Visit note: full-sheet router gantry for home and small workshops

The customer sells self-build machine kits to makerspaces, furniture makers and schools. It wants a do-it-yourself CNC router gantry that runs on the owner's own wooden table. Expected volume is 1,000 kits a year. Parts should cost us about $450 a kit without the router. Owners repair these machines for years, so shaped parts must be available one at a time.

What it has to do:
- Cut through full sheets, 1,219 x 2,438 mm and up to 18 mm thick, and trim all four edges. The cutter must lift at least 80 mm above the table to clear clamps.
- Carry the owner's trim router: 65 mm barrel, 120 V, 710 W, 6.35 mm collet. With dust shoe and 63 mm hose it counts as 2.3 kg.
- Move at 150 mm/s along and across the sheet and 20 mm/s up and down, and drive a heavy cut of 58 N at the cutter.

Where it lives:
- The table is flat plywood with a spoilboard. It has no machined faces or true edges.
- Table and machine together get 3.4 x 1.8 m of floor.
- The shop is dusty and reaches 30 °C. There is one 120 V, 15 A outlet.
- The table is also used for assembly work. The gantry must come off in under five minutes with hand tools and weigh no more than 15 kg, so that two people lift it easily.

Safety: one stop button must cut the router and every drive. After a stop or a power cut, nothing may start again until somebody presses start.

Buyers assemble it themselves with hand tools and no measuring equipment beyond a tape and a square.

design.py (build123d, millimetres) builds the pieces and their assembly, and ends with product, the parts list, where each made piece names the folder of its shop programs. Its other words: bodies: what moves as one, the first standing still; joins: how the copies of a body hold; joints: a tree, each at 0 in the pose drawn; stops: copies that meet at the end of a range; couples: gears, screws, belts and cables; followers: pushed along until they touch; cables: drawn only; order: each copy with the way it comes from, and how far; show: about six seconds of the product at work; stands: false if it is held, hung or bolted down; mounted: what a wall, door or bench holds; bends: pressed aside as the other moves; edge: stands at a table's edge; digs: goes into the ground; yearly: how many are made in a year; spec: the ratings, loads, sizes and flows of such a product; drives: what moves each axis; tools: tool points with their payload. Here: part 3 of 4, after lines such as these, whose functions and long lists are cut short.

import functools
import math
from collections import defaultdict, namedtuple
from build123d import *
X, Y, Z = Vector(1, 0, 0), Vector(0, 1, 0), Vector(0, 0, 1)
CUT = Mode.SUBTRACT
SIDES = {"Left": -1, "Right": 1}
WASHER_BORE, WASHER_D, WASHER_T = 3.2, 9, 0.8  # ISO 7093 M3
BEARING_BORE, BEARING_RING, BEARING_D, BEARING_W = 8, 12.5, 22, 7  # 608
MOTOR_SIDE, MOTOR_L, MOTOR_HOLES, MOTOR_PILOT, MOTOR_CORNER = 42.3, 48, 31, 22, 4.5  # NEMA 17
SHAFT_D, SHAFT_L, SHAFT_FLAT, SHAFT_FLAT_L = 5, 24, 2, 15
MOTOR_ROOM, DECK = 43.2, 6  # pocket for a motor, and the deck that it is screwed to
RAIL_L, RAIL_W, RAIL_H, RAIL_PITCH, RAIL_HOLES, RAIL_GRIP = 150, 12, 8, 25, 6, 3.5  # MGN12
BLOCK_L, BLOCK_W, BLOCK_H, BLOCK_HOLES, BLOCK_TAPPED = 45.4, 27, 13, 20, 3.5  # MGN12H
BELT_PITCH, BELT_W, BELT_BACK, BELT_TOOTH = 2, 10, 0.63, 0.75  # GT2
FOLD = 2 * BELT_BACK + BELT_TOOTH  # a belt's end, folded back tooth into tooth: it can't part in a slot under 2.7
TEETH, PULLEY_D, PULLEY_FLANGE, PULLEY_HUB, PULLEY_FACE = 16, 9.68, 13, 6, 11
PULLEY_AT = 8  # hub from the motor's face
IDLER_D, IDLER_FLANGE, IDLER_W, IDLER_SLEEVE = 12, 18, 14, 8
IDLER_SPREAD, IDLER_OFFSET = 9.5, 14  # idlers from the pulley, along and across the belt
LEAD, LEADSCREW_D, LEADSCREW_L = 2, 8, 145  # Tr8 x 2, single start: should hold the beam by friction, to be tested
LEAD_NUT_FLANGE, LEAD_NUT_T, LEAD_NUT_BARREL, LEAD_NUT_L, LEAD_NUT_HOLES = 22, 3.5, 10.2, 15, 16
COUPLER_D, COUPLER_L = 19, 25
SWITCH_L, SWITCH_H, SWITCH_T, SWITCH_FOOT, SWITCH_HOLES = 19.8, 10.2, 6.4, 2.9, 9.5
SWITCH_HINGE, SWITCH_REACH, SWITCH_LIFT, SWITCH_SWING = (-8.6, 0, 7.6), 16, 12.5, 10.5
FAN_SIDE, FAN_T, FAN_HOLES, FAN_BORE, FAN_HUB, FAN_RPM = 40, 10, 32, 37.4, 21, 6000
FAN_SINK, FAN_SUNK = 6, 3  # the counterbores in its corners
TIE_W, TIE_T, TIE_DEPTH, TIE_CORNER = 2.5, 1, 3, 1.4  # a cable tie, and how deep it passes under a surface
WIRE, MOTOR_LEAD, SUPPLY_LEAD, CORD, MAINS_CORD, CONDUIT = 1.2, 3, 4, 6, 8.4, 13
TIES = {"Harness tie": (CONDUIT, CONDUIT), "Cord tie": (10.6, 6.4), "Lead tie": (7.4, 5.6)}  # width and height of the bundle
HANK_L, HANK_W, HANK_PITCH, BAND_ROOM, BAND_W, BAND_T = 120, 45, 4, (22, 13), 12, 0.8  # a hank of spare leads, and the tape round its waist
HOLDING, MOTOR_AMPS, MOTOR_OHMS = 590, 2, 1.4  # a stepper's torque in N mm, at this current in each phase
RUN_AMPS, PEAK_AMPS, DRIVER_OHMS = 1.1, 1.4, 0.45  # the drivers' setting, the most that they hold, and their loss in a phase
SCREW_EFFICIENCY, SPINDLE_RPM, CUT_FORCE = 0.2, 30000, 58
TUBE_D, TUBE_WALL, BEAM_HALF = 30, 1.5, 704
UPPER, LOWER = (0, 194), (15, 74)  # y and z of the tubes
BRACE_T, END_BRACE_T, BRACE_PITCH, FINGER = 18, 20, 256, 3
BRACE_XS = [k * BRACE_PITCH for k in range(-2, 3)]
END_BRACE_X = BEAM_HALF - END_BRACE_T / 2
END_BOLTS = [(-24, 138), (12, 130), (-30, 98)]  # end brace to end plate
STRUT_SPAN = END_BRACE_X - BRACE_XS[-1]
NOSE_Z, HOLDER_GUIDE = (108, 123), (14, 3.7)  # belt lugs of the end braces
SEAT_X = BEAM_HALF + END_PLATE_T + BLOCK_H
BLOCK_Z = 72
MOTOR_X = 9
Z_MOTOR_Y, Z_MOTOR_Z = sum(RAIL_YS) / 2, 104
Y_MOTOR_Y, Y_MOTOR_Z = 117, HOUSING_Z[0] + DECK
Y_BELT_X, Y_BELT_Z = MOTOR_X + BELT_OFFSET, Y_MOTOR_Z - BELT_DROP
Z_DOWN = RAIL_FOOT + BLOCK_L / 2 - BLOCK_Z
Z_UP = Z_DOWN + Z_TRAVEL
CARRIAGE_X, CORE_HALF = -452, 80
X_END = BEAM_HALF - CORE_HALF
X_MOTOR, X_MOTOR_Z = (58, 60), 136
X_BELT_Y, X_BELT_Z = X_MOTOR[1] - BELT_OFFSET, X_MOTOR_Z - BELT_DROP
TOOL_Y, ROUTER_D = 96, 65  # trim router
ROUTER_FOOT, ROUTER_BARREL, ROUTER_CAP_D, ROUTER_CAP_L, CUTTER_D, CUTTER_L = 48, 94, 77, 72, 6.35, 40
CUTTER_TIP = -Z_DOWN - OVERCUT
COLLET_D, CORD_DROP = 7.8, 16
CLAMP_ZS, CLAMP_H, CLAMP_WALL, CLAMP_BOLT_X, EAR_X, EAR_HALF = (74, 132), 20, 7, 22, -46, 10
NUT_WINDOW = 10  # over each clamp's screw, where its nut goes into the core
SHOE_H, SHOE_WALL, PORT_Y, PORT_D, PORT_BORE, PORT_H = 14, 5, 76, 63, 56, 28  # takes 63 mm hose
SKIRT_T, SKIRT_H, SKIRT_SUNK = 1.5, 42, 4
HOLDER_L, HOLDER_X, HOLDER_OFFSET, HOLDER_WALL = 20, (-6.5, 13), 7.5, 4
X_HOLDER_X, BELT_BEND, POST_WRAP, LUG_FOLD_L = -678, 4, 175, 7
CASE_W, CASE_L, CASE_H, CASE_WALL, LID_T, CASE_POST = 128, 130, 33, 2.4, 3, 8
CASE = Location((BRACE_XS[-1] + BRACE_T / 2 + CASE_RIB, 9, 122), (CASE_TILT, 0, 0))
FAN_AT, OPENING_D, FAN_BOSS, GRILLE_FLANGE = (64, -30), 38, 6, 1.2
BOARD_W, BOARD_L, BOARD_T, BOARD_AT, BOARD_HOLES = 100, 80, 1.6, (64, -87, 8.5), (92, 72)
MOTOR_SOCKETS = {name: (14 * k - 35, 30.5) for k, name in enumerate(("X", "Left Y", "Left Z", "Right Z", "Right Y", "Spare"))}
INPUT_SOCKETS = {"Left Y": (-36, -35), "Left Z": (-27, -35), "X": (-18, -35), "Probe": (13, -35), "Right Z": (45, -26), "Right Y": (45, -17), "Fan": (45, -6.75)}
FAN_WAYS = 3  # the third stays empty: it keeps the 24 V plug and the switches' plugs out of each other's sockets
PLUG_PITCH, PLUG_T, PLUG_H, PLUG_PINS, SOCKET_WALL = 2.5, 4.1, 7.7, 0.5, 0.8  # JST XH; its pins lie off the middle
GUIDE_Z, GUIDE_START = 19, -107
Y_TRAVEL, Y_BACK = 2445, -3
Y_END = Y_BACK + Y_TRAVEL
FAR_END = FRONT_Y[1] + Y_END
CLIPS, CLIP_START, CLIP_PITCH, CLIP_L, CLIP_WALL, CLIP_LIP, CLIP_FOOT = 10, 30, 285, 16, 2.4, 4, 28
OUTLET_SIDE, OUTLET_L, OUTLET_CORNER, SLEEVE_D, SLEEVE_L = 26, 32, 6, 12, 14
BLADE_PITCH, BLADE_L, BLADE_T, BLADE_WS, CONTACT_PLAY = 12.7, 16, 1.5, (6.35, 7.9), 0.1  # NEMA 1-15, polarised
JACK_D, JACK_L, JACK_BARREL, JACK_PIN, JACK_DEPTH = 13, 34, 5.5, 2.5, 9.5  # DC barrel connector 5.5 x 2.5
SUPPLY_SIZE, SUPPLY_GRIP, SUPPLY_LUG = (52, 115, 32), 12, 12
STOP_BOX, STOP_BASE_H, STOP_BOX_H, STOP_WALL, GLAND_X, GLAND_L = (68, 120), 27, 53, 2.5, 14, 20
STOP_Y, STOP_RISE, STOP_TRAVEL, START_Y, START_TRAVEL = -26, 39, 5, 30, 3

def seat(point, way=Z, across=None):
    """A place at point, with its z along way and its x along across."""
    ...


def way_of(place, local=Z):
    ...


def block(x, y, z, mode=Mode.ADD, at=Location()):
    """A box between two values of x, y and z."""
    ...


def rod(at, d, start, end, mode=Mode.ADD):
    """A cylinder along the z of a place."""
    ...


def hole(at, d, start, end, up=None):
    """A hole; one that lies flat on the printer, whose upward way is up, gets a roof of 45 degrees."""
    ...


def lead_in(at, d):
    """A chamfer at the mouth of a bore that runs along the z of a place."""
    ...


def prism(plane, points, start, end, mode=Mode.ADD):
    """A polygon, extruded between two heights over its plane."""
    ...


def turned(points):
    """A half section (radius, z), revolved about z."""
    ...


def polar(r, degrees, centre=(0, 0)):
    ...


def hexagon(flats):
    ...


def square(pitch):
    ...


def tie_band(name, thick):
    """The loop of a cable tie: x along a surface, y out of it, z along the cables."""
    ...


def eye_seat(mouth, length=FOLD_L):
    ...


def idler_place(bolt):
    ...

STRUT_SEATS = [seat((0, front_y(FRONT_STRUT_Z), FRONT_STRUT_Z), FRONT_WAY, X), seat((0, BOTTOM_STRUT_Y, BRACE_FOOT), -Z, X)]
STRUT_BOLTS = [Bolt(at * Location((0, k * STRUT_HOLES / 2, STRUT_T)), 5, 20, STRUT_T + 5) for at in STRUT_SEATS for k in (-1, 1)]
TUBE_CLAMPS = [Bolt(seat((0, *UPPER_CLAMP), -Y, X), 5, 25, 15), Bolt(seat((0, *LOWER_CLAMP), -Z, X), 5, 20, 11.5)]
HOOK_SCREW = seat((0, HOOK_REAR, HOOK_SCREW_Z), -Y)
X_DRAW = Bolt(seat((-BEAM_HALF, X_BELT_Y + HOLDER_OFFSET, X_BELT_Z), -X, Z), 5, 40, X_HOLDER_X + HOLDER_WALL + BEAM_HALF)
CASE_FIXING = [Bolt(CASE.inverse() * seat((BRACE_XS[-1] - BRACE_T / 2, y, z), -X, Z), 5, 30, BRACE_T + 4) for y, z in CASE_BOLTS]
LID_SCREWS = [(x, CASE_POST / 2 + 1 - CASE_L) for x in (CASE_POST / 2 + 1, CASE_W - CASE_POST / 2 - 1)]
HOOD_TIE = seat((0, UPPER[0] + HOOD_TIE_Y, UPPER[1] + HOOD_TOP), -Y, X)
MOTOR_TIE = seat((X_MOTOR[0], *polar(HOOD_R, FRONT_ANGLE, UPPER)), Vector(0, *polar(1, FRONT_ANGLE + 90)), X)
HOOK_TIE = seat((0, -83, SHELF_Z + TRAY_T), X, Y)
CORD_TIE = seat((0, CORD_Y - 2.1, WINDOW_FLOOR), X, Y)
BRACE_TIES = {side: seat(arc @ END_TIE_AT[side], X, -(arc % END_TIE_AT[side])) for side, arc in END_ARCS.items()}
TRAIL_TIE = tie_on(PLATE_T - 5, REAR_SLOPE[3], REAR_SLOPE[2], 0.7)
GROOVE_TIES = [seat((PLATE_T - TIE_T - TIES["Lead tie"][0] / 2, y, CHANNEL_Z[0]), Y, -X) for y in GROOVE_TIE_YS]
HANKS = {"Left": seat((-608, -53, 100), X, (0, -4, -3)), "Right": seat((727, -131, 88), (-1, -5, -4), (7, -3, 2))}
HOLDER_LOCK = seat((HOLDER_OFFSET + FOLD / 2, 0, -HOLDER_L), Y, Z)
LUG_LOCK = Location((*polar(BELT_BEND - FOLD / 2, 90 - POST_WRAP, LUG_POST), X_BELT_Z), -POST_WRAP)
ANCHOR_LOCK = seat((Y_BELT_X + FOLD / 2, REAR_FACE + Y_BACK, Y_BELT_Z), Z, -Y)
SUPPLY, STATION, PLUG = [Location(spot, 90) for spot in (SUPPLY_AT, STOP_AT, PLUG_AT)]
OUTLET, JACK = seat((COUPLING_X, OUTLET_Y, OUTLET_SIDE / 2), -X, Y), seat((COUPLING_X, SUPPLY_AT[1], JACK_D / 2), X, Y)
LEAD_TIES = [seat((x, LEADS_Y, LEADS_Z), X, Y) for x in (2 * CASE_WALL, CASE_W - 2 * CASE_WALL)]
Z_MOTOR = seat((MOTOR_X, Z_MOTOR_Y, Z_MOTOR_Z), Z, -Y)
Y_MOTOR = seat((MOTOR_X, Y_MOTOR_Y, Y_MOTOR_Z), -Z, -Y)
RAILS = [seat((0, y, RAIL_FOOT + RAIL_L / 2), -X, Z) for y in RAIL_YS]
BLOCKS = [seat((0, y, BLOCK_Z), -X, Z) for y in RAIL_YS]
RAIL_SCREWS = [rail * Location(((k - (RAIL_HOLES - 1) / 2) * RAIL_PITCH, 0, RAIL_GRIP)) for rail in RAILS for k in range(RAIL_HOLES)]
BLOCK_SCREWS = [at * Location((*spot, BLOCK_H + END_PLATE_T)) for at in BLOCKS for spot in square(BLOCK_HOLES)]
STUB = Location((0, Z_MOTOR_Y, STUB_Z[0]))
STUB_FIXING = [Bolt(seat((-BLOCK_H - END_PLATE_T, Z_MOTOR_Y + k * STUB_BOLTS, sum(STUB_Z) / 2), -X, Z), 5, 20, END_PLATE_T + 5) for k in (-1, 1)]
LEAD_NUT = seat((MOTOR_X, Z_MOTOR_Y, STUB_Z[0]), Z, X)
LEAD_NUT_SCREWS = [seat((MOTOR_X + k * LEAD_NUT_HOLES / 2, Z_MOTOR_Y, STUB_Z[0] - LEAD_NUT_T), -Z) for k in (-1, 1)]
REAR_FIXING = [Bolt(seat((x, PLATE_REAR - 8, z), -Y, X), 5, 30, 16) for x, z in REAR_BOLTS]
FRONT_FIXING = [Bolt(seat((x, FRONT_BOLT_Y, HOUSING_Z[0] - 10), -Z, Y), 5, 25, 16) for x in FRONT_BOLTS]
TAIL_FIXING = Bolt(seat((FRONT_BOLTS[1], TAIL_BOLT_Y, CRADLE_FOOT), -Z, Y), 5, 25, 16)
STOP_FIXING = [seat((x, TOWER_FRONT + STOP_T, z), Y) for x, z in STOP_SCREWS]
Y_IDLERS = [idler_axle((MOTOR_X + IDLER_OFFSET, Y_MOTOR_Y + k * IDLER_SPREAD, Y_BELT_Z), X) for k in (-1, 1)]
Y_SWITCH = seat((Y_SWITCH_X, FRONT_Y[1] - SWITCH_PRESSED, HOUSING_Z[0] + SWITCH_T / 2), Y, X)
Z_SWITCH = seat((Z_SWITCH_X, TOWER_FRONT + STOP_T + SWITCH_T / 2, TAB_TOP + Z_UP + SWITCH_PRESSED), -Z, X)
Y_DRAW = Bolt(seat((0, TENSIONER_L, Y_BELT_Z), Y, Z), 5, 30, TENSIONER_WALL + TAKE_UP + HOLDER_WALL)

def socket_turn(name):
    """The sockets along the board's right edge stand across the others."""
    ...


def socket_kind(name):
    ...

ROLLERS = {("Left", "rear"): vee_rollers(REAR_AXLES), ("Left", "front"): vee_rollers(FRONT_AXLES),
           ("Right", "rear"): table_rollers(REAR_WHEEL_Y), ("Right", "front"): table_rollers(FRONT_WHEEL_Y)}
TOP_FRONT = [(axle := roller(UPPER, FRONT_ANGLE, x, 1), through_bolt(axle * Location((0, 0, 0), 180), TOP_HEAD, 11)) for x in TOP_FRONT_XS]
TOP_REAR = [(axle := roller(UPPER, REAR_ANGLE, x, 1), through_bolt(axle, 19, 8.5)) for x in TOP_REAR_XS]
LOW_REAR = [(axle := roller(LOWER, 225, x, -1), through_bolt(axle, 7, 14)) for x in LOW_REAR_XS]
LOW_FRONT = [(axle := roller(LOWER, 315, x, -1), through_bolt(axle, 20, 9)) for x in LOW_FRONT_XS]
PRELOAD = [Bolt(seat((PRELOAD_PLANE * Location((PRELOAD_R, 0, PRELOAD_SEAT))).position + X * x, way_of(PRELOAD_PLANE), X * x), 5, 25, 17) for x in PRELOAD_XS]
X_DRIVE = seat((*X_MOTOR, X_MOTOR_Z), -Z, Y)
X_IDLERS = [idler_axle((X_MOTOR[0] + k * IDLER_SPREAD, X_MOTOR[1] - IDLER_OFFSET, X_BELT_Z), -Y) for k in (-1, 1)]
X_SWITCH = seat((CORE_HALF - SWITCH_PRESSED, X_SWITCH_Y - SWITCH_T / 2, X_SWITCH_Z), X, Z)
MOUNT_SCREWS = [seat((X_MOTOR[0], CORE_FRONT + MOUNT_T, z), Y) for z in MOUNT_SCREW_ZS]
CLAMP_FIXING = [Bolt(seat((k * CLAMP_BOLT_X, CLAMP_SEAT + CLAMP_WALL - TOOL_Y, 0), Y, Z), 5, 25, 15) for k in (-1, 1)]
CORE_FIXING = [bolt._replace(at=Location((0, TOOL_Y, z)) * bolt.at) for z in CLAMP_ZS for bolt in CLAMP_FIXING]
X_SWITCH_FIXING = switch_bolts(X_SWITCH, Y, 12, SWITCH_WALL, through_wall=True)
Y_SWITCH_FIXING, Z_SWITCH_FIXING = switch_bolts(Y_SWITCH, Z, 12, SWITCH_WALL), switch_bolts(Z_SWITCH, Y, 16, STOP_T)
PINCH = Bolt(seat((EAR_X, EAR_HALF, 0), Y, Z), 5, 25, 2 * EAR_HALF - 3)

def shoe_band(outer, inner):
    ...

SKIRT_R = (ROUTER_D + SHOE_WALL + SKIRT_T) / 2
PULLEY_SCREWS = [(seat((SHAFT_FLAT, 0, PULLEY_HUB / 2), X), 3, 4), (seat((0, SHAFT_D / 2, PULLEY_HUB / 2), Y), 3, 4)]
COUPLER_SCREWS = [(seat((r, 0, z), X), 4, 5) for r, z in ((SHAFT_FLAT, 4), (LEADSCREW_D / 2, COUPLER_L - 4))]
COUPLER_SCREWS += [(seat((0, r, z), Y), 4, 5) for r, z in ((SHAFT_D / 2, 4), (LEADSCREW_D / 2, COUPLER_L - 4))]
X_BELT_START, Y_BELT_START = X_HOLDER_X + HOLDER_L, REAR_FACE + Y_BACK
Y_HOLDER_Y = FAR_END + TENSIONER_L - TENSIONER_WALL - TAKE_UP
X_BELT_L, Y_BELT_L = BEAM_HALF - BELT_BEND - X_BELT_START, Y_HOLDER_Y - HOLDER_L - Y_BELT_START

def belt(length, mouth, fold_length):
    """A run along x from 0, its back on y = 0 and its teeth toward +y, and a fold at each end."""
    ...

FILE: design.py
def make_x_belt():
    post = (X_BELT_L, BELT_BEND)
    with BuildPart() as part:
        with BuildSketch():
            with BuildLine():
                outer, inner = [CenterArc(post, r, -90, POST_WRAP) for r in (BELT_BEND, BELT_BEND - BELT_BACK - BELT_TOOTH)]
                Line(outer @ 0, inner @ 0)
                Line(outer @ 1, inner @ 1)
            make_face()
            add(belt(X_BELT_L, Location((*polar(BELT_BEND - FOLD / 2, POST_WRAP - 90, post), 0), POST_WRAP), LUG_FOLD_L))
        extrude(amount=BELT_W / 2, both=True)
    return part.part


def make_belt_turn():
    """Where a belt leaves its run, passes an idler, wraps the pulley at the origin and comes back past the other idler."""
    idler, pulley, lift = IDLER_D / 2, PULLEY_D / 2 + BELT_BACK, 26
    centre = (-IDLER_OFFSET, IDLER_SPREAD)
    wrap = math.degrees(math.atan2(centre[1], centre[0]) - math.acos((idler + pulley) / math.hypot(*centre)))
    with BuildPart() as part:
        with BuildSketch():
            with BuildLine():
                for h in (0, BELT_BACK):
                    round_pulley = CenterArc((0, 0), pulley - h, 0, wrap)
                    round_idler = CenterArc(centre, idler + h, 180 + lift, wrap - lift)
                    Line(round_pulley @ 1, round_idler @ 1)
                Line((pulley, 0), (pulley - BELT_BACK, 0))
                Line(polar(idler, 180 + lift, centre), polar(idler + BELT_BACK, 180 + lift, centre))
            make_face()
            mirror(about=Plane.XZ)
            meshed = int(wrap // (360 / TEETH))
            teeth = [Location(polar(PULLEY_D / 2, a), a + 180) for a in (k * 360 / TEETH for k in range(-meshed, meshed + 1))]
            teeth += [Location(polar(idler + BELT_BACK, k * a, (centre[0], k * centre[1])), k * a) for k in (-1, 1) for a in range(222, 271, 16)]
            with Locations(*teeth):
                Polygon((-0.2, 0.55), (BELT_TOOTH, 0.35), (BELT_TOOTH, -0.35), (-0.2, -0.55), align=None)
        extrude(amount=BELT_W / 2, both=True)
    return part.part


def rail_section(length, play, mode=Mode.ADD):
    w, waist, h = RAIL_W / 2 + play, RAIL_W / 2 - 1 + play, RAIL_H
    flank = [(w, -play), (w, 0.45 * h), (waist, 0.58 * h), (waist, 0.68 * h), (w, 0.8 * h), (w, 0.95 * h + play), (w - 0.4, h + play)]
    prism(Plane.YZ, flank + [(-y, z) for y, z in flank[::-1]], -length / 2, length / 2, mode)


def make_rail():
    with BuildPart() as part:
        rail_section(RAIL_L, 0)
        with Locations((0, 0, RAIL_H)):
            with GridLocations(RAIL_PITCH, 1, RAIL_HOLES, 1):
                CounterBoreHole(1.75, 3, RAIL_H - RAIL_GRIP)
    return part.part


def make_rail_block():
    with BuildPart() as part:
        block((-16.2, 16.2), (-BLOCK_W / 2, BLOCK_W / 2), (3, BLOCK_H))
        block((-BLOCK_L / 2, BLOCK_L / 2), (0.4 - BLOCK_W / 2, BLOCK_W / 2 - 0.4), (3, BLOCK_H - 0.5))  # end caps with wipers
        rail_section(BLOCK_L, 0.05, CUT)
        for spot in square(BLOCK_HOLES):
            hole(Location(spot), 3, BLOCK_H - BLOCK_TAPPED, BLOCK_H)
    return part.part


def make_coupler():
    with BuildPart() as part:
        rod(Location(), COUPLER_D, 0, COUPLER_L)
        chamfer(part.edges().filter_by(GeomType.CIRCLE), 0.5)
        for k in range(-2, 3):  # the flexing cut
            with BuildSketch(Plane.XY.offset(COUPLER_L / 2 + 2 * k)):
                Circle(COUPLER_D / 2)
                Circle(COUPLER_D / 2 - 2, mode=CUT)
            extrude(amount=0.25, both=True, mode=CUT)
        hole(Location(), SHAFT_D, 0, COUPLER_L / 2)
        hole(Location(), LEADSCREW_D, COUPLER_L / 2, COUPLER_L)
        for at, d, _ in COUPLER_SCREWS:
            hole(at, d, -1, COUPLER_D / 2)
    return part.part


def make_leadscrew():
    with BuildPart() as part:
        rod(Location(), LEADSCREW_D, 0, LEADSCREW_L)
        chamfer(part.edges().filter_by(GeomType.CIRCLE), 0.8)
    return part.part


def make_lead_nut():
    with BuildPart() as part:
        rod(Location(), LEAD_NUT_BARREL, -LEAD_NUT_T - 1.5, LEAD_NUT_L - LEAD_NUT_T - 1.5)
        rod(Location(), LEAD_NUT_FLANGE, -LEAD_NUT_T, 0)
        hole(Location(), LEADSCREW_D + 0.1, -LEAD_NUT_L, LEAD_NUT_L)
        with PolarLocations(LEAD_NUT_HOLES / 2, 4):
            Cylinder(1.75, 2 * LEAD_NUT_T, mode=CUT)
    return part.part


def make_switch_case():
    """The origin lies between the screw holes; the lever is at +z and the terminals at -z."""
    top = SWITCH_H - SWITCH_FOOT
    with BuildPart() as part:
        block((-SWITCH_L / 2, SWITCH_L / 2), (-SWITCH_T / 2, SWITCH_T / 2), (-SWITCH_FOOT, top))
        chamfer(part.edges().filter_by(Axis.Y), 0.4)
        for k in (-1, 1):
            hole(seat((k * SWITCH_HOLES / 2, 0, 0), Y), 2.35, -SWITCH_T, SWITCH_T)
        block((-4, -1), (-1.05, 1.05), (top - 2.8, top), CUT)
        hole(seat(SWITCH_HINGE, Y), 1.3, -1.9, 1.9)
    return part.part


def make_switch_terminals():
    with BuildPart() as part:
        for x in (-8, 0.8, 8):
            block((x - 0.25, x + 0.25), (-1.6, 1.6), (-SWITCH_FOOT - 6.4, -SWITCH_FOOT))
        hole(seat((0, 0, -SWITCH_FOOT - 4.2), X), 1.6, -SWITCH_L / 2, SWITCH_L / 2)
    return part.part


def make_switch_lever():
    with BuildPart() as part:
        rod(seat(SWITCH_HINGE, Y), 1.2, -1.8, 1.8)
        block((0, SWITCH_REACH), (-1.8, 1.8), (-0.15, 0.15), at=Location(SWITCH_HINGE, (0, -SWITCH_LIFT, 0)))
        rod(Location((-2.5, 0, 0)), 2, SWITCH_H - SWITCH_FOOT - 1, 8.85)
    return part.part


def plug(ways):
    """A crimp housing that goes down into its socket; a wire leaves each way at the top."""
    half = (ways - 1) * PLUG_PITCH / 2 + 1.6
    with BuildPart() as part:
        block((-half, half), (-PLUG_T / 2, PLUG_T / 2), (0, PLUG_H))
        chamfer(part.edges().group_by(Axis.Z)[0], 0.3)
        block((-half - 0.8, half + 0.8), (-PLUG_T / 2 - 0.7, PLUG_T / 2), (PLUG_H - 1, PLUG_H))
        with Locations((0, PLUG_PINS, PLUG_H / 2)):
            with GridLocations(PLUG_PITCH, 1, ways, 1):
                Box(1.6, 1.6, PLUG_H, mode=CUT)
    return part.part


def socket(ways, back):
    """The header that takes such a plug; back is how far its wall stands from the plug's middle, on the side of the latch."""
    half = (ways - 1) * PLUG_PITCH / 2 + 1.65
    with BuildPart() as part:
        block((-half - SOCKET_WALL, half + SOCKET_WALL), (-back, PLUG_T / 2 + SOCKET_WALL), (-SOCKET_WALL, PLUG_H - 1.5))
        block((-half, half), (-PLUG_T / 2 - 0.05, PLUG_T / 2 + 0.05), (0, PLUG_H), CUT)
        with Locations((0, PLUG_PINS, 2.5)):
            with GridLocations(PLUG_PITCH, 1, ways, 1):
                Box(0.64, 0.64, 5)
    return part.part


def make_motor_socket():
    return socket(4, 3.2)


def make_switch_socket():
    return socket(2, PLUG_T / 2 + SOCKET_WALL)


def make_fan_socket():
    return socket(FAN_WAYS, PLUG_T / 2 + SOCKET_WALL)


def make_motor_plug():
    return plug(4)


def make_switch_plug():
    return plug(2)


def make_fan_plug():
    return plug(FAN_WAYS)


def make_fan_frame():
    with BuildPart() as part:
        with BuildSketch():
            RectangleRounded(FAN_SIDE, FAN_SIDE, 3.4)
            Circle(FAN_BORE / 2, mode=CUT)
        extrude(amount=FAN_T)
        with Locations(seat((0, 0, 0), -Z)):
            with GridLocations(FAN_HOLES, FAN_HOLES, 2, 2):
                CounterBoreHole(1.75, FAN_SINK / 2, FAN_SUNK)
        with BuildSketch():
            Circle(FAN_HUB / 2)
            with PolarLocations((FAN_HUB + FAN_BORE) / 4, 3):
                Rectangle((FAN_BORE - FAN_HUB) / 2 + 1.5, 3.8)
        extrude(amount=2)
    return part.part


def make_fan_rotor():
    with BuildPart() as part:
        for k in range(7):  # flat blades
            block((FAN_HUB / 2 - 1.5, FAN_BORE / 2 - 1.2), (-4.2, 4.2), (-0.4, 0.4), at=Location((0, 0, 6), (0, 0, 360 / 7 * k)) * Location((0, 0, 0), (40, 0, 0)))
        rod(Location(), FAN_HUB, 2.4, FAN_T - 0.5)
    return part.part


def make_router_barrel():
    r = ROUTER_D / 2
    with BuildPart() as part:
        turned([(6.1, -5), (16, -5), (r - 3, 0), (r, 1), (r, ROUTER_BARREL), (0, ROUTER_BARREL), (0, 20), (6.1, 20)])
    return part.part


def make_router_cap():
    top = ROUTER_BARREL + ROUTER_CAP_L
    with BuildPart() as part:
        turned([(0, ROUTER_BARREL), (ROUTER_D / 2, ROUTER_BARREL), (ROUTER_CAP_D / 2 - 1, ROUTER_BARREL + 12), (ROUTER_CAP_D / 2 - 1, top), (0, top)])
        fillet(part.edges().group_by(Axis.Z)[-1], 8)
        with Locations((0, 0, top)):
            with PolarLocations(19, 12):
                Box(14, 3, 6, mode=CUT)  # air slots
        block((-7, 7), (ROUTER_CAP_D / 2 - 4, ROUTER_CAP_D / 2 + 3), (top - 42, top - 22))  # switch
        rod(seat((0, 0, top - CORD_DROP), -X), 12, ROUTER_CAP_D / 2 - 4, ROUTER_CAP_D / 2 + 10)  # cord sleeve
    return part.part


def make_router_spindle():
    with BuildPart() as part:
        rod(Location(), 12, -22, 19.5)
        prism(Plane.XY, hexagon(17), -24, -11)  # collet nut
        hole(Location(), COLLET_D, -24, CUTTER_TIP + CUTTER_L - ROUTER_FOOT)
    return part.part


def make_collet():
    top = CUTTER_TIP + CUTTER_L - ROUTER_FOOT
    with BuildPart() as part:
        rod(Location(), COLLET_D, -24, top)
        hole(Location(), CUTTER_D - 0.06, -24, top)
        for turn in (0, 90):
            block((-COLLET_D, COLLET_D), (-0.3, 0.3), (-24, top - 3), CUT, Location((0, 0, 0), (0, 0, turn)))
    return part.part


def make_cutter():
    with BuildPart() as part:
        rod(Location(), CUTTER_D, 0, CUTTER_L)
        for k in (-1, 1):  # two straight flutes with relieved edges, cutting clockwise as seen from above
            prism(Plane.XY, [(k * 0.8, 0), (k * 4, 0), (k * 4, -k * 3.2), (k * 0.8, -k * 3.2)], 0, 22, CUT)
            prism(Plane.XY, [(k * 3.15, 0), (k * 4, 0), (k * 4, k * 2.5), (k * 1.9, k * 2.5)], 0, 22, CUT)
    return part.part


def make_brush_skirt():
    with BuildPart() as part:
        extrude(shoe_band(SKIRT_R, SKIRT_R - SKIRT_T), amount=-SKIRT_H)
        block((-SKIRT_R, 0), (-1, 1), (-SKIRT_H, 0), CUT)
    return part.part


def cable_tie(name):
    high = TIES[name][1]
    with BuildPart() as part:
        extrude(tie_band(name, TIE_T), amount=TIE_W / 2, both=True)
        block((-2.5, 2.5), (high, high + 3.6), (-2.3, 2.3))
    return part.part


def make_hank_band():
    with BuildPart() as part:
        with BuildSketch():
            RectangleRounded(BAND_ROOM[0] + 2 * BAND_T, BAND_ROOM[1] + 2 * BAND_T, 3 + BAND_T)
            RectangleRounded(*BAND_ROOM, 3, mode=CUT)
        extrude(amount=BAND_W / 2, both=True)
    return part.part


def make_power_supply():
    wide, long, high = SUPPLY_SIZE
    with BuildPart() as part:
        Box(*SUPPLY_SIZE, align=(Align.CENTER, Align.CENTER, Align.MIN))
        fillet([edge for edge in part.edges() if edge.center().Z > 1], 4)
        rod(seat((0, 0, high / 2), Y), 10, -long / 2 - SUPPLY_GRIP, long / 2 + SUPPLY_GRIP)
        block((-wide / 2 - SUPPLY_LUG, wide / 2 + SUPPLY_LUG), (-SUPPLY_LUG, SUPPLY_LUG), (0, 3))
        for k in (-1, 1):
            hole(Location((k * (wide + SUPPLY_LUG) / 2, 0)), 4.5, 0, 3)
    return part.part


def station_room(z):
    x, y = (side / 2 - STOP_WALL for side in STOP_BOX)
    block((-x, x), (-y, y), z, CUT)


def make_stop_base():
    end = STOP_BOX[1] / 2
    with BuildPart() as part:
        with BuildSketch():
            RectangleRounded(*STOP_BOX, 5)
        extrude(amount=STOP_BASE_H)
        for x, way in ((0, Y), (-GLAND_X, -Y), (GLAND_X, -Y)):  # glands: mains in, supply and router out
            gland = seat((x, 0, STOP_BASE_H / 2), way, X)
            prism(Plane(gland), hexagon(20), end - 1, end + 6)
            rod(gland, 17, end, end + GLAND_L)
        station_room((STOP_WALL, STOP_BASE_H))
        block((-22, 22), (START_Y - 24, START_Y + 22), (STOP_WALL, STOP_BASE_H))  # the two-pole contactor that holds itself in
    return part.part


def make_stop_lid():
    with BuildPart() as part:
        with BuildSketch(Plane.XY.offset(STOP_BASE_H)):
            RectangleRounded(*STOP_BOX, 5)
        extrude(amount=STOP_BOX_H - STOP_BASE_H)
        fillet(part.edges().group_by(Axis.Z)[-1], 2)
        station_room((STOP_BASE_H, STOP_BOX_H - STOP_WALL))
        for y in (STOP_Y, START_Y):
            rod(Location((0, y)), 29.5, STOP_BOX_H - 10, STOP_BOX_H + 11)
        hole(Location((0, STOP_Y)), 18.3, STOP_BOX_H + 10 - STOP_TRAVEL, STOP_BOX_H + 11)
        hole(Location((0, START_Y)), 22.3, STOP_BOX_H - START_TRAVEL, STOP_BOX_H + 11)
    return part.part


def make_stop_button():
    top = STOP_BOX_H + STOP_RISE
    with BuildPart() as part:
        rod(Location((0, STOP_Y)), 40, top - 19, top)
        fillet(part.edges().group_by(Axis.Z)[-1], 9)
        rod(Location((0, STOP_Y)), 18, STOP_BOX_H + 10, top - 19)
    return part.part


def make_start_button():
    """Lies just under its collar's rim, so that a knock can't start the machine."""
    with BuildPart() as part:
        rod(Location((0, START_Y)), 22, STOP_BOX_H, STOP_BOX_H + 10)
        fillet(part.edges().group_by(Axis.Z)[-1], 1)
    return part.part


def make_mains_plug():
    """NEMA 5-15P, lying with its blades toward +y."""
    with BuildPart() as part:
        block((-13, 13), (0, 32), (0, 26))
        fillet(part.edges().filter_by(Axis.Y), 6)
        rod(seat((0, 0, 13), Y), 12, -14, 0)
        for x in (-6.35, 6.35):
            block((x - 0.75, x + 0.75), (32, 48), (14.7, 21))
        rod(seat((0, 0, 6), Y), 4.8, 32, 53)
    return part.part


def cord_end(k):
    """The moulded body and sleeve of a mains plug (k = -1) or its socket (k = 1); their faces meet on z = 0."""
    with BuildPart() as part:
        with BuildSketch():
            RectangleRounded(OUTLET_SIDE, OUTLET_SIDE, OUTLET_CORNER)
        extrude(amount=k * OUTLET_L)
        rod(Location(), SLEEVE_D, k * OUTLET_L, k * (OUTLET_L + SLEEVE_L))
    return part.part


def blades(play=0, mode=Mode.ADD):
    for k, wide in zip((-1, 1), BLADE_WS):
        with Locations((k * BLADE_PITCH / 2, 0)):
            Box(BLADE_T + play, wide + play, BLADE_L + play, align=(Align.CENTER, Align.CENTER, Align.MIN), mode=mode)


def make_router_plug():
    with BuildPart() as part:
        add(cord_end(-1))
        blades()
    return part.part


def make_router_socket():
    with BuildPart() as part:
        add(cord_end(1))
        blades(CONTACT_PLAY, CUT)
    return part.part


def make_supply_plug():
    with BuildPart() as part:
        rod(Location(), JACK_D, -JACK_L, 0)
        chamfer(part.edges().group_by(Axis.Z)[0], 3)
        rod(Location(), JACK_BARREL, 0, JACK_DEPTH)
        hole(Location(), JACK_PIN + CONTACT_PLAY, 0, JACK_DEPTH)
    return part.part


def make_supply_socket():
    with BuildPart() as part:
        rod(Location(), JACK_D, 0, JACK_L)
        chamfer(part.edges().group_by(Axis.Z)[-1], 3)
        hole(Location(), JACK_BARREL + CONTACT_PLAY, 0, JACK_DEPTH + 1)
        lead_in(Location(), JACK_BARREL + CONTACT_PLAY)
        rod(Location(), JACK_PIN, 1, JACK_DEPTH + 1)
    return part.part


# ================================================================ the order of assembly, which also places every copy
# Screws without a lock nut that go into metal (set screws, motors, rail blocks, clinch nuts) get threadlocker.
PLACES, BODIES = defaultdict(list), defaultdict(list)
JOINS, JOINTS, STOPS, COUPLES, FOLLOWERS, BENDS, DRIVES = [], [], [], [], [], [], []


def xyz(vector):
    return [round(v, 4) for v in Vector(vector)]


class Bench:
    """Where a group is built. It takes places and ways in its own coordinates, which hand = -1 mirrors."""

    def __init__(self, name, body, origin=Location(), hand=1):
        self.name, self.body, self.origin, self.hand, self.steps = name, body, origin, hand, []

    def aside(self, name, body=None):
        return Bench(f"{self.name} {name}", body or self.body, self.origin, self.hand)

    def point(self, point):
        x, y, z = point
        return (self.origin * Location((self.hand * x, y, z))).position

    def way(self, way):
        return self.point(way) - self.origin.position

    def copy(self, piece, at=None, body=None):
        PLACES[piece].append(self.origin if at is None else seat(self.point(at.position), self.way(way_of(at)), self.way(way_of(at, X))))
        name = f"{piece}-{len(PLACES[piece])}"
        BODIES[body or self.body].append(name)
        return name

    def step(self, copies, *moves):
        """The moves lead from the copies' place outward."""
        if len(moves) == 1:
            way = {"from": xyz(self.way(moves[0]).normalized()), "travel": round(moves[0].length)}
        else:
            way = {"path": [xyz(self.way(move)) for move in moves]} if moves else {}
        self.steps.append({"put": list(copies), **way})

    def put(self, piece, at=None, *moves):
        name = self.copy(piece, at)
        self.step([name], *moves)
        return name

    def put_all(self, piece, places, travel=40, local=Z):
        """Each copy comes along an axis of its own; those that come the same way go in together."""
        names, ways = [self.copy(piece, at) for at in places], defaultdict(list)
        for name, at in zip(names, places):
            ways[tuple(xyz(way_of(at, local)))].append(name)
        for way, together in ways.items():
            self.step(together, Vector(way) * travel)
        return names

    def nuts(self, bolts, trapped=False, travel=30):
        return self.put_all("Switch nut" if bolts[0].d == 2 else f"Lock nut M{bolts[0].d}", [nut_place(bolt) for bolt in bolts], travel, X if trapped else Z)

    def bolts(self, bolts, travel=45):
        for piece in dict.fromkeys(bolt_name(bolt) for bolt in bolts):
            self.put_all(piece, [bolt.at for bolt in bolts if bolt_name(bolt) == piece], travel)

    def set_screws(self, hub, screws):
        """A bought hub is the same on both sides, so its screws are not mirrored."""
        for at, d, length in screws:
            way = way_of(at)
            head, way = [Vector(v.X, self.hand * v.Y, v.Z) for v in (at.position + way * length, way)]
            self.put(f"Set screw M{d}x{length}", hub * seat(head, way), way_of(hub, way) * 15)

    def take(self, group, *moves):
        self.steps.append({"group": group.name, "steps": group.steps})
        self.step([f"@{group.name}"], *moves)

    def thread(self, piece, at):
        name = self.copy(piece, at)
        self.steps.append({"put": [name], "in_place": "threaded"})
        return name

    def tie(self, piece, at, holder=None, body=None):
        name = self.copy(piece, at, body)
        self.steps.append({"put": [name], "in_place": "tied"})
        if holder:
            JOINS.append([name, holder, "tie"])

    def hinge(self, name, at, axis=Z, **more):
        JOINTS.append({"name": name, "type": "hinge", "on": self.body, "moves": name, "at": xyz(self.point(at.position)), "axis": xyz(self.way(way_of(at, axis))), **more})
        return name


def nut_place(bolt):
    return bolt.at * Location((0, 0, -bolt.grip), (180, 0, 0))


def bolt_name(bolt):
    return "Axle bolt" if bolt.d == 8 else f"Screw M{bolt.d}x{bolt.length}"


def fit_bearing(bench, axle, *moves):
    roller = bench.hinge(f"roller {len(PLACES['Bearing outer ring']) + 1}", axle)
    at = axle * Location((0, 0, -BEARING_W / 2))
    bench.step([bench.copy("Bearing inner ring", at), bench.copy("Bearing outer ring", at, roller)], *moves)


def fit_idlers(bench, bolts, move):
    for bolt in bolts:
        at = idler_place(bolt)
        idler = bench.hinge(f"idler {len(PLACES['Idler wheel']) + 1}", at)
        bench.step([bench.copy("Idler sleeve", at), bench.copy("Idler wheel", at, idler)], move)


def fit_motor(bench, rotor, at, *moves, screw="Countersunk screw M3x10"):
    bench.hinge(rotor, at)
    caps, stator, shaft = bench.copy("Stepper caps", at), bench.copy("Stepper stator", at), bench.copy("Stepper shaft", at, rotor)
    bench.step([caps, stator, shaft], *moves)
    bench.put_all(screw, [at * Location((*spot, DECK)) for spot in square(MOTOR_HOLES)], 100)
    return [stator, shaft]

def fit_pulley(bench, rotor, motor):
    at, hub = motor * Location((0, 0, PULLEY_AT)), bench.aside("pulley", rotor)
    pulley = hub.put("Pulley", at)
    hub.set_screws(at, PULLEY_SCREWS)
    bench.take(hub, way_of(motor) * 40)
    return pulley


def fit_switch(bench, name, at, bolts, move, trapped=False):
    bench.hinge(name, at * seat(SWITCH_HINGE, Y * bench.hand), range=[0, SWITCH_SWING])
    lever = bench.copy("Switch lever", at, name)
    bench.step([bench.copy("Switch case", at), bench.copy("Switch terminals", at), lever], move)
    bench.nuts(bolts, trapped, 15)
    bench.bolts(bolts)
    return lever


def build_wheels(side, end, bench):
    wheels, rollers = bench.aside(f"{end} wheels"), ROLLERS[side, end]
    wheels.put(f"{side} {end} wheel block")
    for axle, _ in rollers:
        fit_bearing(wheels, axle, way_of(axle, Z if side == "Left" else X) * 30)
    wheels.nuts([bolt for _, bolt in rollers], travel=45)
    wheels.bolts([bolt for _, bolt in rollers])
    return wheels


def build_end_plate(side, bench):
    plate = bench.aside("end plate", "beam")
    name = plate.put(f"{side} end plate")
    JOINS.extend([nut, name, "press"] for nut in plate.put_all("Clinch nut", [seat((-BLOCK_H, y, z), X) for y, z in END_BOLTS], 10))
    stub = plate.aside("stub")
    stub.put("Nut stub", STUB)
    stub.nuts(STUB_FIXING, trapped=True)
    nut = stub.put("Lead nut", LEAD_NUT, -Z * 30)
    stub.put_all("Tapping screw 2.9x13", LEAD_NUT_SCREWS)
    plate.take(stub, X * 30)
    plate.put_all("Countersunk screw M5x20", [bolt.at for bolt in STUB_FIXING])
    return plate, nut


def build_side(side):
    name = side.lower()
    bench = Bench(f"{name} side", "sides", Location((SIDES[side] * SEAT_X, 0, 0)), SIDES[side])
    plate = bench.put(f"{side} side plate")
    bench.nuts([*REAR_FIXING, *FRONT_FIXING, TAIL_FIXING], trapped=True)
    y_rotor, z_rotor = f"{name} y rotor", f"{name} z rotor"
    z_motor = fit_motor(bench, z_rotor, Z_MOTOR, -Z * 100, screw="Screw M3x10")
    y_motor = fit_motor(bench, y_rotor, Y_MOTOR, Z * 3, -X * 50)
    pulley = fit_pulley(bench, y_rotor, Y_MOTOR)
    coupler, lift = Z_MOTOR * Location((0, 0, SHAFT_L - COUPLER_L / 2)), bench.aside("leadscrew", z_rotor)
    lift.put("Coupler", coupler)
    screw = lift.put("Leadscrew", coupler * Location((0, 0, COUPLER_L / 2)), Z * 20)  # stands on the shaft's end, so the coupler isn't squeezed
    lift.set_screws(coupler, COUPLER_SCREWS)
    bench.take(lift, Z * 100)
    bench.take(build_wheels(side, "rear", bench), -Y * 50)
    bench.bolts(REAR_FIXING)
    front = build_wheels(side, "front", bench)
    fit_idlers(front, Y_IDLERS, X * 30)
    front.nuts(Y_IDLERS)
    front.bolts(Y_IDLERS)
    y_lever = fit_switch(front, f"{name} y switch", Y_SWITCH, Y_SWITCH_FIXING, Z * 30, trapped=True)
    bench.take(front, -Z * 50)
    bench.bolts([*FRONT_FIXING, TAIL_FIXING], 70)
    bench.put_all("Rail", RAILS)
    bench.put_all("Tapping screw 2.9x13", RAIL_SCREWS)
    blocks = [bench.copy("Rail block", at, "beam") for at in BLOCKS]
    bench.step(blocks, Z * 160)
    end_plate, nut = build_end_plate(side, bench)
    bench.take(end_plate, Z * 230)
    bench.step([bench.copy("Countersunk screw M3x8", at, "beam") for at in BLOCK_SCREWS], -X * 20)
    z_stop = bench.aside("z stop")
    z_stop.put(f"{side} Z stop")
    z_lever = fit_switch(z_stop, f"{name} z switch", Z_SWITCH, Z_SWITCH_FIXING, Y * 30)
    bench.take(z_stop, Y * 30)
    bench.put_all("Tapping screw 3.5x19", STOP_FIXING)
    for at in GROOVE_TIES:
        bench.tie("Lead tie", seat(at.position, Y * bench.hand, -X), plate)
    tensioner = f"Belt tensioner-{list(SIDES).index(side) + 1}"
    STOPS.extend([{"joint": "z", "at": Z_DOWN, "between": [blocks[0], plate]},
                  {"joint": "z", "at": Z_UP, "between": [f"{side} end plate-1", f"{side} Z stop-1"]},
                  {"joint": "y", "at": Y_BACK, "between": [f"{side} rear wheel block-1", f"{side} belt anchor-1"]},
                  {"joint": "y", "at": Y_END, "between": [f"{side} front wheel block-1", tensioner]}])
    FOLLOWERS.extend([{"joint": f"{name} y switch", "between": [y_lever, tensioner], "toward": -1},
                      {"joint": f"{name} z switch", "between": [z_lever, f"{side} end plate-1"], "toward": -1}])
    COUPLES.append({"follows": z_rotor, "drive": "z", "ratio": -360 / LEAD, "between": [screw, nut], "unit": True})
    return bench, y_motor, z_motor, pulley


def build_carriage():
    bench = Bench("carriage", "carriage", Location((CARRIAGE_X, 0, 0)))
    bench.put("Core")
    reach = (TUBE_D + BEARING_D) / 2
    for _, bolt in TOP_REAR + LOW_FRONT:
        bench.put("Lock nut M8", nut_place(bolt), way_of(bolt.at, X) * reach, X * 170)
    for axle, _ in TOP_FRONT + TOP_REAR + LOW_FRONT + LOW_REAR:
        fit_bearing(bench, axle, way_of(axle, X) * reach, X * 170)
    bench.nuts([bolt for _, bolt in LOW_REAR], travel=65)
    bench.nuts([bolt for _, bolt in TOP_FRONT], trapped=True, travel=45)
    bench.bolts([bolt for _, bolt in TOP_FRONT + TOP_REAR + LOW_FRONT + LOW_REAR], 70)
    bench.nuts(PRELOAD, trapped=True, travel=40)
    bench.bolts(PRELOAD)
    lever = fit_switch(bench, "x switch", X_SWITCH, X_SWITCH_FIXING, X * 30)
    FOLLOWERS.append({"joint": "x switch", "between": [lever, "Right end plate-1"], "toward": -1})
    bench.nuts(X_IDLERS, trapped=True)
    fit_idlers(bench, X_IDLERS, X * 50)
    bench.bolts(X_IDLERS, 110)
    drive = bench.aside("drive")
    drive.put("Motor mount")
    motor = fit_motor(drive, "x rotor", X_DRIVE, Z * 30)
    pulley = fit_pulley(drive, "x rotor", X_DRIVE)
    bench.take(drive, Z * 160)
    bench.put_all("Tapping screw 3.5x19", MOUNT_SCREWS)
    for bolt in CORE_FIXING:
        bench.put("Lock nut M5", nut_place(bolt), Z * (CLAMP_H + NUT_WINDOW) / 2, Y * 40)
    for z in CLAMP_ZS:
        clamp = Bench(f"clamp at {z}", "carriage", Location((CARRIAGE_X, TOOL_Y, z)))
        JOINS.append([clamp.put("Tool clamp"), "Router barrel-1", "clamp"])
        clamp.nuts([PINCH])
        clamp.bolts([PINCH])
        bench.take(clamp, Y * 50)
        for bolt in CLAMP_FIXING:
            bench.put(bolt_name(bolt), Location((0, TOOL_Y, z)) * bolt.at, Y * 37, Z * 25)
    return bench, motor, pulley


def fit_router(gantry):
    bench = Bench("router", "carriage", Location((CARRIAGE_X, TOOL_Y, ROUTER_FOOT)))
    barrel, spindle = bench.copy("Router barrel"), bench.copy("Router spindle", None, bench.hinge("spindle", Location(), -Z))
    collet = bench.copy("Collet", None, "spindle")
    bench.step([barrel, bench.copy("Router cap"), spindle, collet])
    cutter = bench.copy("Cutter", Location((0, 0, CUTTER_TIP - ROUTER_FOOT)), "spindle")
    bench.step([cutter], -Z * 30)
    gantry.take(bench, Z * 200)
    shoe = Bench("dust shoe", "carriage", Location((CARRIAGE_X, TOOL_Y, ROUTER_FOOT + SHOE_H / 2)))
    name = shoe.put("Dust shoe")
    skirt = shoe.put("Brush skirt", Location((0, 0, SKIRT_SUNK - SHOE_H / 2)), -Z * 20)
    shoe.nuts([PINCH])
    shoe.bolts([PINCH])
    gantry.take(shoe, -Z * 100)
    hood = Bench("hood", "carriage", Location((CARRIAGE_X, 0, 0)))
    hood.steps = gantry.steps
    hood.tie("Harness tie", HOOD_TIE, "Core-1")
    hood.tie("Lead tie", MOTOR_TIE, "Core-1")
    JOINS.extend([[cutter, collet, "clamp"], [name, barrel, "clamp"], [skirt, name, "glue"]])
    DRIVES.append({"joint": "spindle", "by": [barrel, spindle], "rated": 0.15, "peak": 0.3, "speed": 6 * SPINDLE_RPM})


def build_beam(carriage):
    bench = Bench("beam", "beam")
    tubes = [bench.copy("Beam tube", seat((-BEAM_HALF, *centre), X)) for centre in (UPPER, LOWER)]
    braces = {x: bench.copy("Brace", Location((x, 0, 0))) for x in BRACE_XS}
    braces.update({k * END_BRACE_X: bench.copy(f"{side} end brace", Location((k * END_BRACE_X, 0, 0))) for side, k in SIDES.items()})
    for x in sorted(braces, key=abs):
        bench.step([braces[x]], *([X * math.copysign(BEAM_HALF + BRACE_T - abs(x), x)] if x else []))
        if not x:
            bench.step(tubes, X * (BEAM_HALF + BRACE_T))
        JOINS.extend([braces[x], name, "clamp"] for name in tubes)

    def along(bolts, xs):
        return [bolt._replace(at=Location((x, 0, 0)) * bolt.at) for x in xs for bolt in bolts]

    bays = [k * (END_BRACE_X - STRUT_SPAN / 2) for k in SIDES.values()]
    fixing = along(TUBE_CLAMPS, braces), along(STRUT_BOLTS, [x + k * STRUT_SPAN / 2 for x in bays for k in (-1, 1)])
    bench.nuts(fixing[0] + fixing[1], trapped=True)
    bench.bolts(fixing[0])
    for at, way in zip(STRUT_SEATS, (Y, -Z)):
        for k, x in zip(SIDES.values(), bays):
            bench.put("Temporary strut", Location((x, 0, 0)) * at, -X * k * HOLDER_GUIDE[0], way * 40)
    bench.bolts(fixing[1])
    shelves = dict(zip(sorted(braces), ["Narrow tray"] * 2 + ["Wide tray"] * 2 + ["Cable hook"] * 2))
    bench.step([bench.copy(piece, Location((x, 0, 0))) for x, piece in shelves.items()], -Y * 60)
    bench.put_all("Tapping screw 3.5x19", [Location((x, 0, 0)) * HOOK_SCREW for x in shelves])
    bench.take(carriage, X * (BEAM_HALF + CORE_HALF + 10 - CARRIAGE_X))
    return bench


def fit_holder(bench, piece, draw, at):
    """A belt holder with its nut, and the screw that draws it."""
    holder = bench.aside("belt holder")
    holder.put(piece, at)
    holder.put("Lock nut M5", seat(at.position - way_of(at) * HOLDER_WALL, -way_of(at), Z), Z * 30)
    bench.take(holder, -way_of(at) * 40)
    bench.bolts([draw])


def fit_belt(bench, piece, at, eyes, axis, body, motor, pulley, rotor, sense):
    name = bench.thread(piece, at)
    turn = bench.copy("Belt turn", motor, body)
    bench.steps.append({"put": [turn], "in_place": "threaded"})
    bench.put_all("Belt washer", eyes, 10)
    screws = bench.put_all("Tapping screw 2.9x19", [eye * Location((0, 0, WASHER_T)) for eye in eyes], 25)
    JOINS.extend([name, screw, "linked"] for screw in screws)  # each end is an eye round its screw
    COUPLES.append({"follows": rotor, "drive": axis, "ratio": sense * 360 / (TEETH * BELT_PITCH), "between": [pulley, name], "belt": turn})
    BENDS.append([turn, pulley])


def on_motor_socket(name):
    x, y = MOTOR_SOCKETS[name]
    return Location(BOARD_AT) * seat((x, y + 3, BOARD_T + PLUG_T / 2 + SOCKET_WALL), Y, X)


def on_input_socket(name):
    return Location(BOARD_AT) * Location((*INPUT_SOCKETS[name], BOARD_T + SOCKET_WALL), socket_turn(name)) * Location((0, -PLUG_PINS, 0))


def fit_controller(gantry):
    bench = Bench("controller", "beam", CASE)
    case = bench.put("Case")
    for bolt in CASE_FIXING:
        bench.put("Lock nut M5", nut_place(bolt), X * 12, Z * 40)
    board = bench.aside("board")
    name = board.put("Controller board", Location(BOARD_AT))
    sockets = [board.copy("Motor socket", on_motor_socket(key)) for key in MOTOR_SOCKETS] + [board.copy(f"{socket_kind(key)} socket", on_input_socket(key)) for key in INPUT_SOCKETS]
    board.step(sockets, Z * 20)
    JOINS.extend([copy, name, "solder"] for copy in sockets)
    bench.take(board, Y * 5, Z * 40)
    bench.put_all("Tapping screw 2.9x9.5", [Location(BOARD_AT) * Location((i * BOARD_HOLES[0], j * BOARD_HOLES[1], BOARD_T)) for i, j in square(1)])
    bench.put_all("Motor plug", [on_motor_socket(name) for name in MOTOR_SOCKETS if name != "Spare"], 12)
    bench.put_all("Switch plug", [on_input_socket(name) for name in INPUT_SOCKETS if name not in ("Probe", "Fan")], 12)
    bench.put_all("Fan plug", [on_input_socket("Fan")], 12)
    lid, fan = bench.aside("lid"), Location((*FAN_AT, CASE_H - FAN_BOSS - FAN_T))
    lid.put("Case lid", Location((0, 0, CASE_H)))
    lid.put("Grille", fan * Location((0, 0, FAN_T)), -Z * 20)
    frame, rotor = lid.copy("Fan frame", fan), lid.copy("Fan rotor", fan, lid.hinge("fan", fan))
    lid.step([frame, rotor], -Z * 20)
    lid.put_all("Tapping screw 2.9x13", [fan * seat((*spot, FAN_SUNK), -Z) for spot in square(FAN_HOLES)])
    for at in LEAD_TIES:
        bench.tie("Lead tie", at, case)
    bench.take(lid, -Y * 2, Z * 30)
    bench.put_all("Tapping screw 2.9x13", [Location((*spot, CASE_H + LID_T)) for spot in LID_SCREWS])
    gantry.take(bench, way_of(CASE, -Y) * 150)
    gantry.bolts([bolt._replace(at=CASE * bolt.at) for bolt in CASE_FIXING])
    DRIVES.append({"joint": "fan", "by": [frame, rotor], "rated": 0.001, "peak": 0.002, "speed": 6 * FAN_RPM})


def build_machine():
    table, gantry = Bench("table", "table"), Bench("gantry", "beam")
    clips = [table.copy("Guide clip", Location((-SEAT_X, CLIP_START + k * CLIP_PITCH, 0))) for k in range(CLIPS)]
    table.step(clips)
    guide = table.put("Guide tube", seat((-SEAT_X, GUIDE_START, GUIDE_Z), Y), Z * 40)
    JOINS.extend([guide, clip, "snap"] for clip in clips)

    carriage, x_motor, x_pulley = build_carriage()
    gantry.take(build_beam(carriage))
    holder = seat((X_HOLDER_X, X_BELT_Y + HOLDER_OFFSET, X_BELT_Z), -X, -Y)
    fit_holder(gantry, "Belt holder", X_DRAW, holder)
    eyes = [eye_seat(holder * HOLDER_LOCK), eye_seat(Location((END_BRACE_X, 0, 0)) * LUG_LOCK, LUG_FOLD_L)]
    fit_belt(gantry, "X belt", seat((X_BELT_START, X_BELT_Y, X_BELT_Z), -Z, X), eyes,
             "x", "carriage", seat((CARRIAGE_X + X_MOTOR[0], X_MOTOR[1], X_BELT_Z), Z, Y), x_pulley, "x rotor", -1)
    sides = {side: build_side(side) for side in SIDES}
    for side, k in SIDES.items():
        gantry.take(sides[side][0], X * k * 60)
        gantry.put_all("Screw M5x30", [seat((k * (BEAM_HALF - END_BRACE_T), y, z), -k * X) for y, z in END_BOLTS])
    fit_controller(gantry)
    fit_router(gantry)
    gantry.tie("Harness tie", HOOK_TIE, "Wide tray-2")
    gantry.tie("Cord tie", Location((BRACE_XS[-2], 0, 0)) * HOOK_TIE, "Cable hook-1")
    gantry.tie("Cord tie", Location((END_BRACE_X, 0, 0)) * CORD_TIE, "Right end brace-1")
    gantry.tie("Cord tie", Location((SEAT_X, 0, 0)) * TRAIL_TIE, "Right rear wheel block-1", "sides")
    for (side, k), body in zip(SIDES.items(), ("beam", "sides")):
        gantry.tie("Lead tie", Location((k * END_BRACE_X, 0, 0)) * BRACE_TIES[side], f"{side} end brace-1")
        gantry.tie("Hank band", HANKS[side], body=body)
    table.take(gantry, Z * 100)

    for (side, k), holder in zip(SIDES.items(), ("Belt holder", "Right belt holder")):
        edge = Bench(side, "table", Location((k * SEAT_X, 0, 0)), k)
        edge.steps, far = table.steps, Location((Y_BELT_X - HOLDER_OFFSET, FAR_END, 0))
        edge.put(f"{side} belt anchor", None, -Y * 40)
        edge.put("Belt tensioner", far * seat((0, 0, 0), Z, X * k), Z * 90)
        fit_holder(edge, holder, Y_DRAW._replace(at=far * Y_DRAW.at), seat((far.position.X, Y_HOLDER_Y, Y_BELT_Z), Y, -X * k))
        eyes = [eye_seat(ANCHOR_LOCK), eye_seat(seat((Y_BELT_X + FOLD / 2, Y_BELT_START + Y_BELT_L, Y_BELT_Z), Z, Y))]
        fit_belt(edge, "Y belt", seat((Y_BELT_X, Y_BELT_START, Y_BELT_Z), -Z * k, Y), eyes,
                 "y", "sides", seat((MOTOR_X, Y_MOTOR_Y, Y_BELT_Z), Z, -X), sides[side][3], f"{side.lower()} y rotor", -k)

    table.put("Power supply", SUPPLY, Z * 40)
    buttons = {"Stop button": (STOP_Y, STOP_TRAVEL), "Start button": (START_Y, START_TRAVEL)}
    table.step([table.copy("Stop base", STATION), table.copy("Stop lid", STATION), *[table.copy(name, STATION, name.lower()) for name in buttons]], Z * 40)
    table.put("Mains plug", PLUG, Z * 40)
    for fixed, trailed, at in (("Router socket", "Router plug", OUTLET), ("Supply plug", "Supply socket", JACK)):
        table.put(fixed, at, Z * 40)
        table.put(trailed, at, X * 30)
    JOINTS.extend({"name": name.lower(), "type": "slide", "on": "table", "moves": name.lower(), "at": xyz((STATION * Location((0, y, STOP_BOX_H))).position), "axis": [0, 0, -1],
                   "range": [0, travel], "holds_by": [f"{name}-1", "Stop lid-1"]} for name, (y, travel) in buttons.items())

    x_range = [-X_END - CARRIAGE_X, X_END - CARRIAGE_X]
    JOINTS[:0] = [{"name": "y", "type": "slide", "on": "table", "moves": "sides", "at": [-SEAT_X, 0, GUIDE_Z], "axis": [0, 1, 0], "range": [Y_BACK, Y_END], "lifts_off": True},
                  {"name": "z", "type": "slide", "on": "sides", "moves": "beam", "at": [-SEAT_X, Z_MOTOR_Y, BLOCK_Z], "axis": [0, 0, 1], "range": [Z_DOWN, Z_UP]},
                  {"name": "x", "type": "slide", "on": "beam", "moves": "carriage", "at": [CARRIAGE_X, *UPPER], "axis": [1, 0, 0], "range": x_range}]
    STOPS.extend({"joint": "x", "at": end, "between": ["Core-1", f"{side} end plate-1"]} for end, side in zip(x_range, SIDES))
    # Torque goes with current: rated is what the drivers' setting gives, peak what the most that they hold gives
    pull, lift = [HOLDING / MOTOR_AMPS * math.tau * share / a_turn for share, a_turn in ((1, TEETH * BELT_PITCH), (SCREW_EFFICIENCY, LEAD))]
    axes = [("y", sides["Left"][1], len(SIDES) * pull, 150), ("z", sides["Left"][2], len(SIDES) * lift, 20), ("x", x_motor, pull, 150)]
    DRIVES[:0] = [{"joint": axis, "by": motor, "rated": round(force * RUN_AMPS), "peak": round(force * PEAK_AMPS), "speed": speed} for axis, motor, force, speed in axes]
    return table.steps


ORDER = build_machine()

# ================================================================ cables
# 120 V, 7 A: plug -> stop station (overload trip, two-pole contactor) -> power supply, and cord socket -> router's plug -> router motor (710 W, own switch).
# The contactor's coil is fed through the mushroom's closed contact and the start button, which its own contact bridges. The mushroom
# or a power cut drops it and cuts every drive; neither a reset nor the power's return starts anything until the start button is pressed.
# 24 V, 2.5 A, 60 W: power supply -> locking barrel plug and socket (5 A) -> lead of 2 x 0.75 mm2 -> terminal J1 -> 3 A fuse -> six stepper drivers and the fan's output.
# 5 V, 2 A from the board's step-down converter; 3.3 V, 0.8 A from its regulator, for the processor, the card and the inputs.
# X, left Y, left Z, right Z and right Y motors (1.4 ohm, 2 A a phase): a TMC2209 each, by 4 x 0.34 mm2 and a keyed plug (3 A).
# They run at 1.1 A (3.4 W a motor), stand at 0.8 A and get 1.4 A at most: then coils and drivers take 36 W, a cut 12 W, logic and fan 3 W.
# X, left Y, left Z, right Z and right Y home switches (normally closed): an input each, by two wires and a keyed plug.
# Homing runs at 15 mm/s and stops in 0.6 mm. Fan (24 V, 0.05 A): the board's switched output, by two wires and a keyed 3-way plug.
# There are no brakes and no encoders: without current the leadscrews' friction should hold the beam, which is to be tested. Every moving length of cable lies between ties or glands.
BEND = 3.3  # radius, in diameters
BLACK, RED = "black rubber", "#b01824 plastic"
TWIN = Vector(0.9, 0.9, 0.9)  # from a red wire to the black one beside it
Z_SLACK, HANG = 58, 70  # the arch that a side's leads make for the Z travel; the cords below the table's top, at the near end
CABLES = []

Leg = namedtuple("Leg", "body points sleeve", defaults=[0])  # in a sleeve, a cable bends as the sleeve does


def lay(d, finish, *legs):
    """A cable through the corners of its legs; the corners are rounded."""
    corners = [(leg.body, Vector(point), leg.sleeve or d) for leg in legs for point in leg.points]
    ways = [(b[1] - a[1]).normalized() for a, b in zip(corners, corners[1:])]
    through = [(*corners[0][:2], ways[0])]
    for (body, point, thick), before, after in zip(corners[1:], ways, ways[1:]):
        reach = BEND * thick * max(math.tan(math.radians(before.get_angle(after)) / 2), 0.1)
        through += [(body, point - before * reach, before), (body, point + after * reach, after)]
    through.append((*corners[-1][:2], ways[-1]))
    CABLES.append({"d": d, "finish": finish, "through": [[body, xyz(point), xyz(way)] for body, point, way in through]})


def within(place, *points, hand=1):
    return [(place * Location((hand * x, y, z))).position for x, y, z in points]


def beside(legs, offset):
    return [leg._replace(points=[Vector(point) + Vector(offset) for point in leg.points]) for leg in legs]


def lay_pair(tags, legs, socket, height, ways=2):
    """Two wires from their tags, side by side, and down into a plug."""
    plug_place = on_input_socket(socket)
    for k, (start, finish) in enumerate(zip(tags, (RED, BLACK))):
        x, y, z = within(plug_place, ((k - (ways - 1) / 2) * PLUG_PITCH, PLUG_PINS, PLUG_H - 1))[0]
        lay(WIRE, finish, Leg(legs[0].body, start), *beside(legs, TWIN * k), Leg("beam", within(CASE, (x, y, height + k), (x, y, z))))


def switch_tags(place, switch, hand=1):
    eye = -SWITCH_FOOT - 4.2
    return [within(place, *within(switch, (x, 0, eye), (x, 0, eye - 5)), hand=hand) for x in (-8, 8)]


def into_motor_plug(name, y):
    x, mouth, z = within(on_motor_socket(name), (0, 0, PLUG_H))[0]
    return within(CASE, (x, y, z), (x, mouth, z))


def hank(place, n, bights):
    """Corners of the nth lead's spare length, counted inward: through the band at the waist, round one end, and back."""
    r, waist, corners = HANK_W / 2 - 3.5 * n, BAND_ROOM[0] / 2 - 3.4 - 2.2 * n, []
    for bight in range(bights + 1):
        k, level = (-1) ** bight, HANK_PITCH * (bights / 2 - bight) / 2
        corners.append((k * waist, level, 0))
        if bight < bights:
            end = [polar(r / math.cos(math.pi / 8), 22.5 + 45 * i, (0, (HANK_L - HANK_W) / 2)) for i in range(4)]
            corners += [(k * u, level - HANK_PITCH / 4, k * v) for u, v in end]
    return within(place, *corners)
